**Kick-off: pneumatic angular jaw gripper for sprues**

Our dealers supply moulding shops whose take-out robots lift each shot from the mould by its sprue. They need a small air-driven gripper with two swinging jaws, stocked as a complete unit and serviced in the customer's own workshop. It is a middle-priced product. We expect to build 1,500 a year.

**The work**
- Sprues are 4 to 6 mm across, still warm and soft. They may stand up to 1 mm off centre and must not be bent or marked.
- Payload is 0.75 kg, reckoned with friction of 0.5 and a safety factor of four.
- Each jaw swings 15° and closes with 0.8 N m at 6 bar.
- Closing takes 0.01 s. Duty is up to 3 cycles a second.
- The jaws open by themselves when the air is vented. The robot has only one air line to spare.

**Size and mass**
- No more than 95 mm long, 40 mm wide with the jaws open, and 17 mm thick, to pass between mould halves.
- No more than 60 g.

**What it fits**
- Standard 10 mm tooling clamps: a 10 h9 shank, 15 mm long, with an M5 air port in its end.
- Alternatively, a flat plate. This takes two M4 screws 16 mm apart, with one M5 screw on the centreline 20.5 mm below them. Air then enters through an M5 port in the flat face. Whichever port is unused must be closed, with nothing standing proud of the face.

**Surroundings**
- Filtered air, oiled or dry, at 2.5 to 8 bar. Temperature is 5 to 60 °C.
- Some customers mould food packaging, so any lubricant must be H1 food grade.
- The surfaces that touch the sprue will wear. A customer must be able to renew them without taking the gripper apart.

Processes and suppliers are open.

**Design reasoning**

## What the sprue asks for

A soft sprue up to 1 mm off centre must not be pulled to the middle, so the jaws must move independently. Each needs 0.8 N m at 6 bar, but strength is set by 8 bar. One air line means that air can drive one way only, and something else must open the jaws. The 17 mm thickness limit governs the cylinder.

## Driving two jaws without linking them

| Choice | At the brief's limits | Verdict |
|---|---|---|
| One piston along the shank, with a wedge | Two jaws need 2 × 0.8 × 0.262 rad = 0.42 J. A 12 mm piston gives 68 N at 6 bar, so it needs at least 6.2 mm of stroke. | It can do the work, but the wedge links the jaws and bends an off-centre sprue. |
| Two opposed pistons in one cross bore | Each strokes 4.5 mm and pushes its own jaw. | Chosen |

Air enters between the pistons and drives them apart. Each pushes a jaw's tail above its pivot, so the finger below closes. Both jaws see the same pressure, and either can stop early.

The pivots are 21 mm apart and 15.5 mm below the bore's axis. Closed, the tail bears 1 mm above that axis, which gives a lever of 16.5 mm; open, the lever is 17.5 mm.

**Bore size.** A 10 mm bore gives 47 N × 16.5 mm = 0.78 N m, too little even before losses. A 16 mm bore leaves 0.5 mm walls in a 17 mm body. A 12 mm bore gives 68 N × 16.5 mm = 1.12 N m. The spring takes 24.5 N × 7.5 mm = 0.18 N m, and friction an estimated 0.09 N m. About 0.85 N m remains.

The body is 15 mm thick, with walls of about 1.5 mm beside the bore. At 8 bar their hoop stress is 0.8 × 6 / 1.5 = 3.2 MPa.

## Opening without a second air line

Air return would need another line. One compression spring below the pivots pushes both jaws apart equally.

It is 6 mm across, of 0.8 mm stainless wire, with 15 active coils and 32 mm free length. Its rate is 1.75 N/mm:
- open, at 22 mm: 17.5 N
- closed, at 18 mm: 24.5 N
- solid at 13.6 mm

A 6.3 mm hole through the body's web guides its middle. The floor of each jaw pocket has a ridge on which the spring's end rocks, so the jaw's swing does not bend the spring.

At 2.5 bar a piston gives 28.3 N × 16.5 mm = 0.47 N m, well above the spring's 0.18 N m.

## Keeping pistons and seals in their bore

There are no end caps; the tails keep the pistons in. Each piston is 7.7 mm long. Closed, its outer end stands 1 mm beyond the bore's land, with about 6 mm still guided and the seal groove 2 mm inside. Open, the groove starts 2 mm from the middle and the 2.5 mm feed hole ends at 1.25 mm, so no seal crosses the hole.

The pistons are acetal with 0.15 mm of play. A 40 °C rise swells one by about 12 × 0.00011 × 40 = 0.05 mm. The outer end is flat and the tail's nose is a 4 mm radius, so they meet along a line instead of at a point.

## Stops, pivots and the thin neck of the tail

The open tail rests on the body 12 mm from the middle, leaving 0.6 mm between the pistons. With nothing gripped, the finger meets the web 3 mm from the middle. The finger's upper part is relieved, so this contact lies at least 10.5 mm below the pivot.

That empty closing loads the pivot most. At 8 bar the stop carries (90.5 × 16.5 − 24.5 × 7.5) / 10.5 = 125 N. The pin carries 125 + 90.5 + 24.5 = 240 N. A 3 mm pin in double shear sees 240 / (2 × 7.07) = 17 MPa.

The jaw's weakest section is the tail's neck, 2.4 mm thick and 8 mm wide, about 5.9 mm below the piston's push. Bending there is 90.5 × 5.9 × 6 / (8 × 2.4²) = 70 MPa. At 3 cycles a second this is a fatigue load, so the jaws are 7075-T6 and the neck has a 3 mm radius. The stress swings 35 MPa either side of its mean; bare 7075-T6 endures about 160 MPa, and hard anodising may halve that. The blow at the stops comes on top and needs an endurance run.

## Gripping without marks, and renewing the grip

Bonded rubber would mean replacing the jaw when it wears. Each pad instead snaps into its finger with two barbed studs, and a new one presses in from the sprue's side. Pads are 10 × 8 mm and 2.4 mm thick at the middle, and a 7° taper thickens them toward the finger's tip. On a 6 mm sprue they stand parallel. Closed, they are 1.2 mm apart at the middle and about 0.25 mm at the lower end. Open, the gap runs from 10.6 mm at their upper end to about 13 mm at the lower. A pad fitted upside down shows at once: its longer stud stands 1.5 mm out of the finger's back.

## Making 1,500 a year

A die-cast zinc body would need tooling, and at 2.5 times aluminium's density it would use up the mass limit by itself. Machining from bar suits this volume; only the pads need a mould.

| Piece | Material | Process, and what it asks |
|---|---|---|
| Body | aluminium 6061-T6 | turned with its shank, then milled; slots need corner radii, and the bore is cut 0.03 mm over size for the hard anodising; the warning is laser-marked last |
| Jaw, 2 | aluminium 7075-T6 | milled from flat bar, anodised; one constant thickness |
| Pad, 2 | NBR rubber | moulded; the mould parts on the studs' plane so the barbs are not dragged out |
| Piston, 2 | acetal | turned in one chucking |
| Opening spring | stainless spring steel 301 | coiled, ends closed and ground |
| Piston seal, 2 | NBR | bought lip ring, 12 × 7 × 2.55 mm |
| Pivot pin, 2 | hardened stainless steel 420 | bought dowel, 3 m6 × 14 mm |
| Port plug and its seal | nickel-plated brass; NBR | bought M5 plug and O-ring |

## Air in from shank or face

One drilling joins both M5 ports to the bore. The plug's 2 mm head sits in a 2.1 mm recess, below the face. To feed through the face, the plug moves to the shank. There are no cables; one hose from a 3/2 valve does everything.

## Putting it together

1. Fit the seals to the greased pistons, lips toward the chamber, and slide one piston into each end of the bore.
2. Snap the pads into the jaws.
3. Set the right jaw in its slot and press in its pin.
4. Pass the spring through the web into that jaw's pocket.
5. Squeeze the spring with the left jaw and press in the second pin.
6. Fit the plug with its O-ring.

The bore, seals, pins, spring and tail noses get H1 grease. Air must never be applied with a jaw off, because nothing else holds the piston. The body's back is therefore laser-marked "HOSE OFF UNTIL BOTH JAWS ARE PINNED", and the service sheet must say that the hose comes off before a pivot pin is pressed out, and goes back on only when both jaws are pinned.

## Check against the brief

| Target | Verdict |
|---|---|
| Sprues of 4 to 6 mm, 1 mm off centre | Within reach before the rubber gives; see the next row. A 6 mm sprue needs 4 mm on one side and the open pads give 5.3 mm. For a 4 mm sprue the farther pad must reach 1 mm from the middle. It reaches 0.6 mm at mid-pad, where the robot is set to take the sprue, but only 1.1 mm at its upper end. |
| No bending or marking | To be tested on warm sprues. Before the load hangs on it, each pad presses with about 0.85 N m / 20 mm = 42.5 N at 6 bar, or some 60 N at 8 bar, and its rubber gives. On a 4 mm sprue off centre the farther jaw may so reach its stop, and the other would then bend the sprue. If so, the pads need harder rubber, or the robot must take thin sprues lower on them. |
| 0.8 N m a jaw at 6 bar | 0.85 N m estimated when greased; to be tested. A dry tail nose may drop it just below 0.8, so the test must also set when to regrease. |
| 15° swing | Met, set by the two stops |
| 0.75 kg with a factor of four | Met at 6 bar and mid-pad if each jaw gives its 0.8 N m: a factor of 4.6; see below |
| 0.01 s closing, 3 cycles a second | To be tested. The pistons sweep only 2 × 113 × 4.5 mm³ = 1.0 cm³. |
| Opens when vented | Spring gives 17.5 × 7.6 = 0.13 N m before friction; to be tested |
| 95 × 40 × 17 mm | Met: 71 × 32 × 15 mm with the jaws open, or 73 mm long with the plug in the shank; 35 mm wide when closed |
| 60 g | Met: 46 g |
| 2.5 to 8 bar, 5 to 60 °C | At 8 bar the neck's steady 70 MPa is far below 7075-T6's yield of about 500 MPa. At 2.5 bar the jaws close, but the factor on 0.75 kg is only about 4.6 × (0.47 − 0.18) / 0.8 = 1.7: missed. The payload there must be cut to about 0.3 kg, and the buyer must say whether that will do. Leakage and wear to be tested |
| Shank, screws, ports, flush face | Met: shank nominally 9.985 mm (h9 allows 9.964 to 10) and 15 mm long; M4 holes 16 mm apart, M5 hole 20.5 mm below; both ports M5; plug 0.1 mm under the face |
| H1 lubricant | Met by the grease specified; where food packaging is moulded, oil in the air must be H1 too |
| Renewable gripping surfaces | To be tested. With the jaws in place, a new pad and its studs pass the opposite pad with about 3.5 mm to spare, and must then be pressed home in that gap. |
| Middle price | Not costed; quotes for 1,500 a year are needed before release |

**Payload.** With flat pads 23 mm long, centred 26.25 mm below the pivots, the sum looks right: 0.8 N m / 26.25 mm = 30.5 N a pad, and 2 × 0.5 × 30.5 / 4 = 7.6 N, or 0.78 kg. But on a 6 mm sprue held at mid-pad each flat pad would lean 5.4°, and the load's drag also tries to open the jaw. Each pad would then press with 800 / (26.25 + 0.5 × 10) = 25.6 N. Together they would hold 2 × 25.6 × (0.5 cos 5.4° − sin 5.4°) = 20.7 N, a factor of 2.8. Gripping at their upper end would raise it only to about 3.6.

So the pads taper to stand parallel on a 6 mm sprue, and short fingers grip it 20 mm below the pivots: 2 × 0.5 × 800 / (20 + 0.5 × 7.5) = 33.7 N, a factor of 4.6. It is still 4.0 with the sprue 3.4 mm below mid-pad, the lowest the robot may take it, and 3.9 at the very end of the pads' flat. On a thinner sprue the pads lean inward below it and hold it better.

**Still open.** Losing air drops the part. Before a robot lifts its first shot, an interlocked guard must keep people out from under its path. The bore's outer ends have no wipers, so dust can reach the grease; the wear test must include it. The NBR pads' life on hot sprues is unproven: the buyer must give the sprues' temperature, and pads must be run at it.

design.py (build123d, millimetres) builds the pieces and their assembly, and ends with product, the parts list, where each made piece names the folder of its shop programs. Its other words: bodies: what moves as one, the first standing still; joins: how the copies of a body hold; joints: a tree, each at 0 in the pose drawn; stops: copies that meet at the end of a range; followers: pushed along until they touch; springs: their two ends; order: each copy with the way it comes from, and how far; show: about six seconds of the product at work; stands: false if it is held, hung or bolted down; mounted: what a wall, door or bench holds; part_of: the larger machine; carries: the load of its use; yearly: how many are made in a year; spec: the ratings, loads, sizes and flows of such a product; drives: what moves each axis; tools: tool points with their payload.

FILE: design.py
"""Single-acting pneumatic angular sprue gripper: 12 mm bore, two independent jaws with rubber pads.

Air between two opposed pistons drives the jaws' tails apart, which closes the fingers.
One spring below the pivots opens them again. The jaws stand open.
"""
from math import acos, atan2, cos, degrees, pi, radians, sin, sqrt, tan

from build123d import *


# ---- Body. Its origin is the middle of the shoulder; depths are measured down from there.
SHOULDER_Z = 56.2
BODY_D, BODY_T, BODY_H = 30, 15, 43.5
SHOULDER_CHAMFER = 1.5
CROWN_R, CROWN_EDGE_R = 35, 3   # the domed lower end
SHANK_D, SHANK_L = 10, 15       # 10 h9 once anodised, for the 10 mm clamps of end-of-arm tooling
SHANK_UNDER = 0.04              # turned so much smaller; the coat gives 0.025 back
SHANK_CHAMFER, SHANK_ROOT_R = 0.5, 0.5
FIXING_D, FIXING_PITCH, FIXING_DEPTH = 4.3, 16, 4   # ISO 273 fine, for M4
CENTRE_HOLE_D, CENTRE_HOLE_DEPTH = 5.3, 24.5        # ISO 273 fine, for M5
LEAD_IN = 0.3                   # chamfer on holes, forks and pistons

# ---- Air ways: two M5 x 0.8 ports with flat sealing faces, and the drilling that joins them to the cylinder
PORT_D, PORT_PITCH, PORT_DRILL_D, PORT_MOUTH_D = 5, 0.8, 4.2, 5.4
PORT_THREAD_L = 6               # full thread under each sealing face, for a plug or fitting 5 long
TAP_LEAD, TAP_ROOM = 3 * PORT_PITCH, 2 * PORT_PITCH     # the tap's tip goes so much deeper, and the drill deeper again
FACE_PORT_DEPTH = 5
RECESS_D, RECESS_H = 8.5, 2.1
FEED_D = 2.5
DRILL_POINT = 140

# ---- Cylinder
BORE_D, BORE_DEPTH = 12, 14.5   # 12 H7 once hard anodised: seals and pistons run on the coat
BORE_OVER = 0.03                # fine-bored so much larger; the coat takes 0.025 back
MOUTH_D, MOUTH_X = 13, 12       # the mouth is as deep as the slot, so a seal meets only its lead-in
SEAL_LEAD_IN, SEAL_LEAD_ANGLE = 0.3, 30

# ---- Pivots
PIVOT_PITCH, PIVOT_DEPTH = 21, 30
PIN_D, PIN_L = 3, 14            # ISO 8734 m6
PIN_END_R, PIN_DIMPLE_D, PIN_DIMPLE_H = 0.4, 1.2, 0.1       # its rounded and dimpled ends
PIN_SEAT_CHAMFER = 0.5
PIN_SEAT_D = 2.98               # reamed, 0.02 tight in both cheeks
PIVOT_BORE_D = 3.1              # reamed and hard anodised: a greased running fit with 0.07 of play
SWING = 15                      # of each jaw

# ---- Jaw. Its origin is the pivot; it is drawn closed, with +x outward and the tail up.
JAW_T = 8
FINGER_L, TAIL_L = 25.2, 18
FINGER_FACE = 7.5               # the pad's seat, inboard of the pivot
TAIL_BACK, CREASE_Z = 6.8, 4
TIP_W, TIP_R, CORNER_R = 5, 1, 0.6
EDGE_BREAK = 0.2
FINGER_TOP = 1                  # where the finger's inner face ends below the pivot
RELIEF_Z, HEEL_RELIEF = -10.5, 0.4  # above here that face falls back, so the closed stop bears far from the pin
BOSS_R, THROAT_R = 3.5, 3
CAM_R, CAM_END = 4, 30          # the tail's rounded nose reaches into the bore and bears along a line; degrees to its top
CAM_RISE = 1                    # closed, it bears so far above the piston's axis, which offsets the tilt from its friction

# ---- Jaw slots: three floors, each at x from the middle, reaching up to a depth below the shoulder
SLOT_W, SLOT_CORNER_R = JAW_T + 0.2, 3              # the coats leave 0.15 of side play
OPEN_STOP_X = MOUTH_X           # the tail rests on it when the jaw is open
CLOSED_STOP_X = PIVOT_PITCH / 2 - FINGER_FACE       # the finger meets it when nothing is gripped
SLOT_FLOORS = [(OPEN_STOP_X, BORE_DEPTH), (5.5, 22), (CLOSED_STOP_X, 27)]

# ---- Pad, in the jaw's coordinates
PAD_L, PAD_T, PAD_EDGE_R, PAD_END_R = 10, 2.4, 1.5, 1      # its thickness is that at the middle
PAD_TAPER = 7                   # degrees, thicker toward the tip: the pads stand parallel on a sprue of 6
PAD_Z = -19.25                  # its middle
STUD_COUNT, STUD_PITCH = 2, 5.4
STUD_D, STUD_END_R = 3.7, 0.4   # the stud's plain end slides freely through its hole, and leads the barb in
STUD_SUNK = 0.2                 # under the finger's back
STUD_HOLLOW_D, STUD_HOLLOW_H = 1.3, 2.5
STUD_HOLE_D, STUD_HOLE_L = 3.9, 1.5                 # a short throat right under the pad's seat
COUNTERBORE_D = 4.6             # from the back down to the throat
NECK_D, NECK_ROOT = 3.3, 0.3    # too short to buckle; the room round it, 4.3 mm3, takes the folded barb's 2.9
BARB_D, BARB_LAND = 4.5, 0.25   # catches 0.3 all round behind the throat; about 8 N push it home
BARB_RAMP, BARB_BACK = 20, 60   # degrees to the axis; the back lets the rim snap out clear, then holds the pad on its seat

# ---- Piston, along z from its inner end; its flat outer end pushes the tail
PISTON_D = BORE_D - 0.15        # flange and skirt both guide it; the play leaves room for acetal to swell
PISTON_GAP = 0.6                # between the two pistons when the jaws are open
STUB_D, STUB_L = 5, 0.5         # keeps a chamber open under the feed drilling
FLANGE_L, SKIRT_L = 1.2, 3      # closed, 6 of its length is still guided and the tail bears 1 beyond the bore
GROOVE_D, GROOVE_W = 7, 3       # housing of a 12 x 7 x 2.55 pneumatic lip ring

# ---- Bought lip ring: its lips press on bore and groove, and the air presses them harder
SEAL_H, SEAL_HEEL_H, SEAL_LIP_T = 2.55, 1.2, 0.6
SEAL_BORE_D, SEAL_HEEL_D, SEAL_LIP_D = 6.7, 11.5, 12.3      # free; it is squeezed by 11 %

# ---- Opening spring: the web guides its middle, and each ground end rocks on a ridge in a jaw's seat, so it stays straight.
# In stainless wire (G 72 GPa) it gives 17.5 N open, at 22 long, and 24.5 N closed, at 18 (550 to 770 MPa); it is solid at 13.6.
SPRING_D, SPRING_WIRE, SPRING_COILS, SPRING_FREE = 6, 0.8, 15, 32
SEAT_D, SEAT_X, SEAT_Z = 6.4, -1.5, -7.5            # the ridge's place in the jaw: it keeps its height within 0.15
SPRING_WAY_D, SPRING_WAY_CHAMFER = 6.3, 0.4         # a close, greased guide; no free span is over 2.4 coil diameters

# ---- Bought M5 blanking plug with its O-ring
PLUG_HEAD_D = 8
PLUG_HEAD_H, PLUG_THREAD_L = 2, 5
PLUG_KEY, PLUG_KEY_DEPTH, PLUG_KEY_MOUTH_D = 2.5, 2, 3.6
ORING_BORE, ORING_CORD = 5, 1
ORING_GROOVE_D, ORING_GROOVE_H = 7.4, 0.8

# ---- Ratings
WORKING_BAR, MOST_BAR = 6, 8
CLOSING_TORQUE = 0.8            # N m a jaw at the working pressure
CLOSING_TIME = 0.01             # s
PAYLOAD = 0.75
GRAMS = 46


def swung(x, z, angle):
    """A point of the jaw after it has opened by an angle about its pivot."""
    a = radians(angle)
    return x * cos(a) - z * sin(a), x * sin(a) + z * cos(a)


def back_x(z):
    """The finger's back at a height z."""
    tip_x = TIP_W - FINGER_FACE
    return tip_x + (TAIL_BACK - tip_x) * (z + FINGER_L) / (CREASE_Z + FINGER_L)


# ---- Sizes that follow from the others
PIVOT_X, PIVOT_Z, BORE_Z = PIVOT_PITCH / 2, SHOULDER_Z - PIVOT_DEPTH, SHOULDER_Z - BORE_DEPTH
PORT_TAPPED, PORT_DRILLED = PORT_THREAD_L + TAP_LEAD, PORT_THREAD_L + TAP_LEAD + TAP_ROOM
BORED_D = BORE_D + BORE_OVER
CAM_Z = PIVOT_DEPTH - BORE_DEPTH + CAM_RISE
GROOVE_Z = STUB_L + FLANGE_L
PISTON_L = GROOVE_Z + GROOVE_W + SKIRT_L
CAM_OPEN_X = PISTON_GAP / 2 + PISTON_L + CAM_R - PIVOT_X    # the centre of the tail's rounded nose, from the pivot
CAM_X = (CAM_OPEN_X + CAM_Z * sin(radians(SWING))) / cos(radians(SWING))
TAIL_TIP = (CAM_X - CAM_R * cos(radians(CAM_END)), CAM_Z + CAM_R * sin(radians(CAM_END)))
STROKE = CAM_X - CAM_OPEN_X
STUD_ZS = [PAD_Z + STUD_PITCH * (k - (STUD_COUNT - 1) / 2) for k in range(STUD_COUNT)]
THROAT_X = STUD_HOLE_L - FINGER_FACE
SEAT_OPEN = swung(SEAT_X, SEAT_Z, SWING)
SPRING_L = 2 * (PIVOT_X + SEAT_OPEN[0])
SPRING_Z = PIVOT_Z + SEAT_OPEN[1]
SPRING_WAY_DEPTH = round(PIVOT_DEPTH - (SEAT_Z + SEAT_OPEN[1]) / 2, 1)
THROUGH_HOLES = [               # diameter, chamfer, and places (x, z) on the body's face
    (FIXING_D, LEAD_IN, [(side * FIXING_PITCH / 2, -FIXING_DEPTH) for side in (-1, 1)]),
    (CENTRE_HOLE_D, LEAD_IN, [(0, -CENTRE_HOLE_DEPTH)]),
    (PIN_SEAT_D, PIN_SEAT_CHAMFER, [(side * PIVOT_X, -PIVOT_DEPTH) for side in (-1, 1)]),
]
FROM_ABOVE = (Align.CENTER, Align.CENTER, Align.MAX)
FROM_BELOW = (Align.CENTER, Align.CENTER, Align.MIN)


def point_length(d):
    """How far a drill's point reaches past its full diameter."""
    return d / 2 / tan(radians(DRILL_POINT / 2))


def corner(sketch, x, y):
    """The sketch's vertex at a place."""
    return sketch.vertices().sort_by_distance((x, y, 0))[0]


def body_profile():
    """Half the turned section of body and shank: radius and height."""
    r, shank_r = BODY_D / 2, (SHANK_D - SHANK_UNDER) / 2
    rim_z = CROWN_R - sqrt(CROWN_R**2 - r**2) - BODY_H
    with BuildSketch() as profile:
        with BuildLine():
            Polyline((0, -BODY_H), (0, SHANK_L), (shank_r - SHANK_CHAMFER, SHANK_L), (shank_r, SHANK_L - SHANK_CHAMFER),
                     (shank_r, 0), (r - SHOULDER_CHAMFER, 0), (r, -SHOULDER_CHAMFER), (r, rim_z))
            RadiusArc((r, rim_z), (0, -BODY_H), CROWN_R)
        make_face()
        fillet(corner(profile, r, rim_z), CROWN_EDGE_R)
        fillet(corner(profile, shank_r, 0), SHANK_ROOT_R)
    return profile.sketch


def port_profile():
    """Half the section of an M5 port: radius and depth under its sealing face."""
    mouth = (PORT_MOUTH_D - PORT_D) / 2
    with BuildSketch() as profile:
        Polygon((0, 0), (0, -PORT_DRILLED - point_length(PORT_DRILL_D)), (PORT_DRILL_D / 2, -PORT_DRILLED),
                (PORT_DRILL_D / 2, -PORT_TAPPED), (PORT_D / 2, -PORT_TAPPED), (PORT_D / 2, -mouth), (PORT_MOUTH_D / 2, 0), align=None)
    return profile.sketch


def make_body():
    front, back = Plane.XZ.offset(BODY_T / 2), Plane.XZ.offset(-BODY_T / 2)
    turned, tapped = body_profile(), port_profile()
    with BuildPart() as body:
        # turned blank with two flats
        revolve(Plane.XZ * turned, Axis.Z)
        split(bisect_by=front, keep=Keep.BOTTOM)
        split(bisect_by=back, keep=Keep.TOP)

        # fixing holes and pin seats, chamfered on both faces
        for d, edge, places in THROUGH_HOLES:
            with Locations(*[Plane((x, side * BODY_T / 2, z), z_dir=(0, side, 0)) for x, z in places for side in (-1, 1)]):
                CounterSinkHole(d / 2, d / 2 + edge, counter_sink_angle=90)

        # air ports and feed drilling
        revolve(Pos(0, 0, SHANK_L) * (Plane.XZ * tapped), Axis.Z, mode=Mode.SUBTRACT)
        with Locations((0, 0, SHANK_L)):
            Cylinder(FEED_D / 2, SHANK_L + BORE_DEPTH, align=FROM_ABOVE, mode=Mode.SUBTRACT)
        port = Plane((0, RECESS_H - BODY_T / 2, -FACE_PORT_DEPTH), x_dir=(1, 0, 0), z_dir=(0, -1, 0))
        with Locations(port):
            Cylinder(RECESS_D / 2, RECESS_H, align=FROM_BELOW, mode=Mode.SUBTRACT)
        revolve(port * (Plane.XZ * tapped), Axis(port.origin, port.z_dir), mode=Mode.SUBTRACT)

        # cylinder bore, with a wider mouth and a lead-in for the seal at each end
        land_x = MOUTH_X - SEAL_LEAD_IN / tan(radians(SEAL_LEAD_ANGLE))
        half = [(land_x, BORED_D / 2), (MOUTH_X, BORED_D / 2 + SEAL_LEAD_IN), (MOUTH_X, MOUTH_D / 2), (BODY_D, MOUTH_D / 2), (BODY_D, 0)]
        with BuildSketch(Plane.XY.offset(-BORE_DEPTH)):
            Polygon(*[(-x, r) for x, r in reversed(half)], *half, align=None)
        revolve(axis=Axis((0, 0, -BORE_DEPTH), (1, 0, 0)), mode=Mode.SUBTRACT)

        # a stepped slot for each jaw, with a lead-in along both cheeks
        lead_x = sqrt(BODY_D**2 - SLOT_W**2) / 2 - LEAD_IN
        for side in (-1, 1):
            for floor_x, top in SLOT_FLOORS:
                with BuildSketch(Plane.YZ.offset(side * floor_x)):
                    with Locations((0, -top)):
                        RectangleRounded(SLOT_W, BODY_H, SLOT_CORNER_R, align=(Align.CENTER, Align.MAX))
                extrude(amount=side * BODY_D / 2, mode=Mode.SUBTRACT)
            with BuildSketch(Plane.XY.offset(-BORE_DEPTH)):
                with Locations((side * (lead_x + SLOT_W / 2), 0)):
                    Rectangle(SLOT_W * sqrt(2), SLOT_W * sqrt(2), rotation=45)
                with Locations((side * lead_x / 2, 0)):
                    Rectangle(lead_x, BODY_T, mode=Mode.SUBTRACT)
            extrude(amount=-BODY_H, mode=Mode.SUBTRACT)

        # guide for the spring through the web between the slots, chamfered at both ends
        with Locations(*[Plane((side * CLOSED_STOP_X, 0, -SPRING_WAY_DEPTH), z_dir=(side, 0, 0)) for side in (-1, 1)]):
            CounterSinkHole(SPRING_WAY_D / 2, SPRING_WAY_D / 2 + SPRING_WAY_CHAMFER, 2 * CLOSED_STOP_X, counter_sink_angle=90)
    return body.part


def jaw_outline():
    """The jaw's side: x and z about the pivot."""
    stop_x = OPEN_STOP_X - PIVOT_X
    cam_x, cam_z = swung(CAM_X, CAM_Z, SWING)
    stop_top = swung(stop_x, cam_z - sqrt(CAM_R**2 - (cam_x - stop_x) ** 2), -SWING)
    stop_foot = swung(stop_x, sqrt(BOSS_R**2 - stop_x**2), -SWING)
    heel = Vector(HEEL_RELIEF - FINGER_FACE, -FINGER_TOP)
    boss_start = Vector(BOSS_R, 0).rotate(Axis.Z, degrees(atan2(heel.Y, heel.X) - acos(BOSS_R / heel.length)))
    tip_in, tip_out, tail_out = (-FINGER_FACE, -FINGER_L), (back_x(-FINGER_L), -FINGER_L), (TAIL_BACK, TAIL_L)
    with BuildSketch() as outline:
        with BuildLine():
            Polyline(boss_start, heel, (-FINGER_FACE, RELIEF_Z), tip_in, tip_out, (TAIL_BACK, CREASE_Z), tail_out, TAIL_TIP)
            RadiusArc(TAIL_TIP, stop_top, -CAM_R)
            Line(stop_top, stop_foot)
            RadiusArc(stop_foot, boss_start, -BOSS_R)
        make_face()
        fillet([corner(outline, *at) for at in (stop_foot, stop_top)], THROAT_R)
        fillet([corner(outline, *at) for at in (tip_out, (heel.X, heel.Y))], TIP_R)
        fillet([corner(outline, *at) for at in (tip_in, tail_out, TAIL_TIP)], CORNER_R)
    return outline.sketch


def make_jaw():
    outline = jaw_outline()
    with BuildPart() as jaw:
        extrude(Plane.XZ * outline, amount=JAW_T / 2, both=True)
        chamfer([edge for side in jaw.faces().filter_by(Axis.Y) for edge in side.edges()], EDGE_BREAK)

        # pivot
        with Locations(*[Plane((0, side * JAW_T / 2, 0), z_dir=(0, side, 0)) for side in (-1, 1)]):
            CounterSinkHole(PIVOT_BORE_D / 2, PIVOT_BORE_D / 2 + LEAD_IN, counter_sink_angle=90)

        # stud holes, chamfered on the pad's side and counterbored from the back down to a short throat
        with Locations(*[Plane((-FINGER_FACE, 0, z), z_dir=(-1, 0, 0)) for z in STUD_ZS]):
            CounterSinkHole(STUD_HOLE_D / 2, STUD_HOLE_D / 2 + LEAD_IN, counter_sink_angle=90)
        with BuildSketch(Plane.YZ.offset(THROAT_X)):
            with Locations(*[(0, z) for z in STUD_ZS]):
                Circle(COUNTERBORE_D / 2)
        extrude(amount=TAIL_BACK - THROAT_X, mode=Mode.SUBTRACT)

        # seat for the spring: two flat-bottomed pockets, in line with it when closed and when open; their floors meet in a ridge
        for x, z in [swung(-1, 0, -angle) for angle in (0, SWING)]:
            with Locations(Plane((SEAT_X, 0, SEAT_Z), x_dir=(0, 1, 0), z_dir=(x, 0, z))):
                Cylinder(SEAT_D / 2, FINGER_FACE, align=FROM_BELOW, mode=Mode.SUBTRACT)
    return jaw.part


def stud_top_x(z):
    """Where the stud at a height z ends."""
    return back_x(z) - STUD_SUNK


def stud_profile(z):
    """Half the section of the stud at a height z: x and radius. The barb's back touches the far edge of the throat."""
    back, ramp, top_x = tan(radians(BARB_BACK)), tan(radians(BARB_RAMP)), stud_top_x(z)
    neck_x = THROAT_X - (STUD_HOLE_D - NECK_D) / 2 / back
    rim_x = THROAT_X + (BARB_D - STUD_HOLE_D) / 2 / back
    ramp_x = rim_x + BARB_LAND + (BARB_D - STUD_D) / 2 / ramp
    with BuildSketch() as profile:
        Polygon((-FINGER_FACE, 0), (top_x - STUD_HOLLOW_H, 0), (top_x - STUD_HOLLOW_H, STUD_HOLLOW_D / 2), (top_x, STUD_HOLLOW_D / 2),
                (top_x, STUD_D / 2), (ramp_x, STUD_D / 2), (rim_x + BARB_LAND, BARB_D / 2), (rim_x, BARB_D / 2), (neck_x, NECK_D / 2),
                (NECK_ROOT - FINGER_FACE, NECK_D / 2), (-FINGER_FACE, NECK_D / 2 + NECK_ROOT), align=None)
        fillet(corner(profile, top_x, STUD_D / 2), STUD_END_R)
    return profile.sketch


def make_pad():
    studs = [Pos(0, 0, z) * stud_profile(z) for z in STUD_ZS]
    with BuildPart() as cushion:
        # drawn upright and too thick, rounded along its sides and at its ends
        with BuildSketch(Plane.XY.offset(-PAD_L / 2)) as section:
            Rectangle(2 * PAD_T, JAW_T)
            fillet(section.vertices().group_by(Axis.X)[0], PAD_EDGE_R)
        extrude(amount=PAD_L)
        ends = cushion.faces().filter_by(Axis.Z)
        fillet([edge for end in ends for edge in end.edges().sort_by(Axis.X)[:-1]], PAD_END_R)

    with BuildPart() as pad:
        # cushion, tilted by its taper and cut flat on the finger's face
        add(Pos(-FINGER_FACE, 0, PAD_Z) * Rot(0, PAD_TAPER, 0) * cushion.part)
        split(bisect_by=Plane.YZ.offset(-FINGER_FACE), keep=Keep.BOTTOM)

        # push-in studs: each has its barb close to the cushion, and reaches to the finger's back
        for z, stud in zip(STUD_ZS, studs):
            revolve(stud, Axis((0, 0, z), (1, 0, 0)))
    return pad.part


def piston_profile():
    """Half the piston's section before its groove is cut: radius and length."""
    r = PISTON_D / 2
    with BuildSketch() as profile:
        Polygon((0, 0), (STUB_D / 2, 0), (STUB_D / 2, STUB_L), (r, STUB_L), (r, PISTON_L), (0, PISTON_L), align=None)
        chamfer([corner(profile, r, z) for z in (STUB_L, PISTON_L)], LEAD_IN)
    return profile.sketch


def make_piston():
    turned = piston_profile()
    with BuildPart() as piston:
        revolve(Plane.XZ * turned, Axis.Z)
        with BuildSketch(Plane.XY.offset(GROOVE_Z)):
            Circle(BORE_D)
            Circle(GROOVE_D / 2, mode=Mode.SUBTRACT)
        extrude(amount=GROOVE_W, mode=Mode.SUBTRACT)
    return piston.part


def make_piston_seal():
    """U-section lip ring: its heel on z = 0, its lips toward -z."""
    inner, outer = SEAL_BORE_D / 2, SEAL_LIP_D / 2
    edge_z = SEAL_LIP_T / 2 - SEAL_H
    middle = (GROOVE_D + SEAL_HEEL_D) / 4
    with BuildPart() as seal:
        with BuildSketch(Plane.XZ):
            Polygon((GROOVE_D / 2, 0), (inner, edge_z), (inner + SEAL_LIP_T, -SEAL_H), (middle - SEAL_LIP_T / 2, -SEAL_HEEL_H),
                    (middle + SEAL_LIP_T / 2, -SEAL_HEEL_H), (outer - SEAL_LIP_T, -SEAL_H), (outer, edge_z),
                    (SEAL_HEEL_D / 2, -SEAL_HEEL_H / 2), (SEAL_HEEL_D / 2, 0), align=None)
        revolve(axis=Axis.Z)
    return seal.part


def make_pivot_pin():
    with BuildPart() as pin:
        Cylinder(PIN_D / 2, PIN_L, align=FROM_BELOW)
        fillet(pin.edges().filter_by(GeomType.CIRCLE), PIN_END_R)
        with Locations(Plane.XY.offset(PIN_L), Plane.YX):
            Cone(0, PIN_DIMPLE_D / 2, PIN_DIMPLE_H, align=FROM_ABOVE, mode=Mode.SUBTRACT)
    return pin.part


def make_opening_spring():
    with BuildPart() as spring:
        with BuildSketch():
            Circle(SPRING_D / 2)
            Circle(SPRING_D / 2 - SPRING_WIRE, mode=Mode.SUBTRACT)
        extrude(amount=SPRING_L)
    return spring.part


def make_port_plug():
    """The head stands on z = 0, the thread points to -z."""
    with BuildPart() as plug:
        Cylinder(PLUG_HEAD_D / 2, PLUG_HEAD_H, align=FROM_BELOW)
        chamfer(plug.edges().sort_by(Axis.Z)[-1], LEAD_IN / 2)
        Cylinder(ORING_GROOVE_D / 2, ORING_GROOVE_H, align=FROM_BELOW, mode=Mode.SUBTRACT)
        with Locations((0, 0, ORING_GROOVE_H)):
            Cylinder(PORT_D / 2, PLUG_THREAD_L + ORING_GROOVE_H, align=FROM_ABOVE)
        chamfer(plug.edges().sort_by(Axis.Z)[0], PORT_PITCH / 2)
        with BuildSketch(Plane.XY.offset(PLUG_HEAD_H)):
            RegularPolygon(PLUG_KEY / 2, 6, major_radius=False, rotation=15)
        extrude(amount=-PLUG_KEY_DEPTH, mode=Mode.SUBTRACT)
        with Locations((0, 0, PLUG_HEAD_H)):
            Cone(0, PLUG_KEY_MOUTH_D / 2, PLUG_KEY_MOUTH_D / 2, align=FROM_ABOVE, mode=Mode.SUBTRACT)
        with Locations((0, 0, PLUG_HEAD_H - PLUG_KEY_DEPTH)):
            Cone(0, PLUG_KEY / 2 - LEAD_IN / 3, point_length(PLUG_KEY), align=FROM_ABOVE, mode=Mode.SUBTRACT)
    return plug.part


def make_plug_seal():
    with BuildPart() as ring:
        Torus((ORING_BORE + ORING_CORD) / 2, ORING_CORD / 2)
    return ring.part


if __name__ == "__main__":
    body, jaw, pad, piston, seal = make_body(), make_jaw(), make_pad(), make_piston(), make_piston_seal()
    pin, spring, plug, plug_seal = make_pivot_pin(), make_opening_spring(), make_port_plug(), make_plug_seal()

    sides = [Rot(0, 0, 0), Rot(0, 0, 180)]  # right, left
    jaw_place = Pos(PIVOT_X, 0, PIVOT_Z) * Rot(0, -SWING, 0)
    piston_place = Pos(PISTON_GAP / 2, 0, BORE_Z) * Rot(0, 90, 0)
    seal_place = piston_place * Pos(0, 0, GROOVE_Z + GROOVE_W)
    plug_place = Pos(0, RECESS_H - BODY_T / 2, SHOULDER_Z - FACE_PORT_DEPTH) * Rot(90, 0, 0)

    assembly = Compound(children=[
        Pos(0, 0, SHOULDER_Z) * body,  # Body-1
        *[side * jaw_place * jaw for side in sides],  # Jaw
        *[side * jaw_place * pad for side in sides],  # Pad
        *[side * piston_place * piston for side in sides],  # Piston
        *[side * seal_place * seal for side in sides],  # Piston seal
        *[side * Pos(PIVOT_X, PIN_L / 2, PIVOT_Z) * Rot(90, 0, 0) * pin for side in sides],  # Pivot pin
        Pos(-SPRING_L / 2, 0, SPRING_Z) * Rot(0, 90, 0) * spring,  # Opening spring-1
        plug_place * plug,  # Port plug-1
        plug_place * Pos(0, 0, ORING_GROOVE_H / 2) * plug_seal,  # Plug seal-1
    ])

SIDES = [("right", 1, 1), ("left", 2, -1)]  # name, number of the copies, sign of x
PISTON_FORCE = pi * BORE_D**2 / 4 / 10  # N a bar
GRIP_X, GRIP_Z = swung(-FINGER_FACE - PAD_T, PAD_Z, SWING)

product = {
    "name": "Pneumatic angular sprue gripper, 12 mm bore, with rubber pads",
    "yearly": 1500,
    "pieces": {
        # body (with its bore) and jaws are hard anodised black; bore, seals, pins, spring and cam faces carry H1 grease
        # the body's back is laser-marked: HOSE OFF UNTIL BOTH JAWS ARE PINNED
        "Body": {"folder": "body", "material": "aluminium 6061-T6", "finish": "#35373b anodised aluminium"},
        "Jaw": {"folder": "jaw", "material": "aluminium 7075-T6", "finish": "#35373b anodised aluminium"},
        "Pad": {"folder": "pad", "material": "rubber NBR", "finish": "#1488d4 rubber"},
        "Piston": {"folder": "piston", "material": "acetal (POM)", "finish": "black plastic"},
        "Opening spring": {"folder": "opening_spring", "material": "stainless spring steel 301", "finish": "stainless steel"},
        "Piston seal": {"bought": "pneumatic piston lip seal 12 x 7 x 2.55, NBR 75 Shore A, 16 bar", "material": "rubber NBR",
                        "finish": "black rubber", "grams": 0.17},
        "Pivot pin": {"bought": f"dowel pin ISO 8734 {PIN_D} m6 x {PIN_L}, hardened and ground", "material": "stainless steel 420",
                      "finish": "stainless steel", "grams": 0.76},
        "Port plug": {"bought": "M5 blanking plug, thread 5 long, hexagon socket 2.5, nickel-plated brass, 16 bar", "material": "brass C360",
                      "finish": "nickel", "grams": 1.4,
                      "threads": [{"male": True, "d": PORT_D, "pitch": PORT_PITCH, "from": [0, 0, 0], "to": [0, 0, -PLUG_THREAD_L]}]},
        "Plug seal": {"bought": f"ORING {ORING_BORE}x{ORING_CORD}", "material": "rubber NBR", "finish": "black rubber"},
    },
    "bodies": {
        "body": ["Body-1"],
        **{f"{name} jaw": [f"Jaw-{n}", f"Pad-{n}"] for name, n, x in SIDES},
        **{f"{name} piston": [f"Piston-{n}", f"Piston seal-{n}"] for name, n, x in SIDES},
    },
    "joins": [
        *[[f"Pivot pin-{n}", "Body-1", "press"] for name, n, x in SIDES],
        *[[f"Pad-{n}", f"Jaw-{n}", "snap"] for name, n, x in SIDES],
    ],
    "joints": [
        *[{"name": f"{name} jaw", "type": "hinge", "on": "body", "moves": f"{name} jaw", "at": [x * PIVOT_X, 0, PIVOT_Z],
           "axis": [0, x, 0], "range": [0, SWING]} for name, n, x in SIDES],
        *[{"name": f"{name} piston", "type": "slide", "on": "body", "moves": f"{name} piston", "at": [x * PISTON_L / 2, 0, BORE_Z],
           "axis": [x, 0, 0], "range": [0, STROKE]} for name, n, x in SIDES],
    ],
    # Each piston only pushes: the spring holds the tail against it, and the jaw's two stops end the piston's stroke too.
    "followers": [{"joint": f"{name} jaw", "between": [f"Jaw-{n}", f"Piston-{n}"], "toward": -1} for name, n, x in SIDES],
    # Closed, the pads stand 1.2 apart at their middle; neither jaw passes the middle, so a sprue of 4 may lie 1 off centre
    "stops": [{"joint": f"{name} jaw", "at": at, "between": [f"Jaw-{n}", "Body-1"]} for name, n, x in SIDES for at in (0, SWING)],
    "springs": [{"copy": "Opening spring-1", "from": ["left jaw", [-SPRING_L / 2, 0, SPRING_Z]],
                 "to": ["right jaw", [SPRING_L / 2, 0, SPRING_Z]]}],
    # Supply: filtered air at 2.5 to 8 bar from the robot's 3/2 valve, through the shank's port (or the face port, with a
    # round fitting and the plug moved) and the feed drilling to the chamber between the pistons. Venting opens the jaws.
    # There are no cables, boards or sensors.
    # Rated is the piston's force at 6 bar and peak at 8 bar, before friction; the air only closes.
    "drives": [{"joint": f"{name} piston", "by": ["Body-1", f"Piston-{n}"], "rated": round(PISTON_FORCE * WORKING_BAR),
                "peak": round(PISTON_FORCE * MOST_BAR), "speed": round(STROKE / CLOSING_TIME, -1), "brake": False} for name, n, x in SIDES],
    "tools": [{"on": f"Pad-{n}", "at": [x * (PIVOT_X + GRIP_X), 0, PIVOT_Z + GRIP_Z], "payload_kg": PAYLOAD / 2} for name, n, x in SIDES],
    "order": [
        {"put": ["Body-1"]},
        *[step for name, n, x in SIDES for step in (
            {"group": f"{name} piston", "steps": [{"put": [f"Piston-{n}"]}, {"put": [f"Piston seal-{n}"], "from": [-x, 0, 0], "travel": 8}]},
            {"put": [f"@{name} piston"], "from": [x, 0, 0], "travel": 20},
            {"group": f"{name} jaw", "steps": [{"put": [f"Jaw-{n}"]},
                                               {"put": [f"Pad-{n}"], "from": [-x * cos(radians(SWING)), 0, -sin(radians(SWING))], "travel": 12}]})],
        {"put": ["@right jaw"], "from": [1, 0, 0], "travel": 20},
        {"put": ["Pivot pin-1"], "from": [0, -1, 0], "travel": 18},
        {"put": ["Opening spring-1"], "from": [-1, 0, 0], "travel": 28},  # it goes in free, and the left jaw squeezes it
        {"put": ["@left jaw"], "from": [-1, 0, 0], "travel": 20},
        {"put": ["Pivot pin-2"], "from": [0, -1, 0], "travel": 18},
        {"group": "plug", "steps": [{"put": ["Port plug-1"]}, {"put": ["Plug seal-1"], "from": [0, 1, 0], "travel": 6}]},
        {"put": ["@plug"], "from": [0, -1, 0], "travel": 10},
    ],
    "show": [
        {"move": {"right piston": STROKE, "left piston": STROKE}, "seconds": 1},
        {"move": {"right piston": 0, "left piston": 0}, "seconds": 1},
        {"move": {"right piston": STROKE / 2, "left piston": STROKE}, "seconds": 1},
        {"move": {"right piston": 0, "left piston": 0}, "seconds": 1},
        {"move": {"right piston": STROKE, "left piston": STROKE}, "seconds": 1},
        {"move": {"right piston": 0, "left piston": 0}, "seconds": 1},
    ],
    "carries": [{"on": ["Pad-1", "Pad-2"], "newtons": round(9.81 * PAYLOAD, 1)}],
    "stands": False,
    "mounted": ["Body-1"],
    "part_of": "end-of-arm tool of a take-out robot",
    "spec": {
        "grams": GRAMS,
        "mates": [["Body-1", "M5"]],
        "work": [{"drive": f"{name} piston", "by": "fluid", "out": f"{name} jaw", "travel": SWING, "newtons": 1000 * CLOSING_TORQUE,
                  "rated": round(PISTON_FORCE * WORKING_BAR)} for name, n, x in SIDES],
        "loads": [{"in": "Body-1", "bar": MOST_BAR},
                  *[{"joint": f"{name} jaw", "newton_metres": round(PISTON_FORCE * MOST_BAR * CAM_Z / 1000, 1)} for name, n, x in SIDES]],
        # the air ends in the chamber between the pistons and leaves by the port it came in
        "flows": [{"of": "air", "bar": MOST_BAR, "in": [0, 0, SHOULDER_Z + SHANK_L - 1], "out": [0, 0, BORE_Z + STUB_D / 2 + 1], "bore": 1.5}],
    },
}
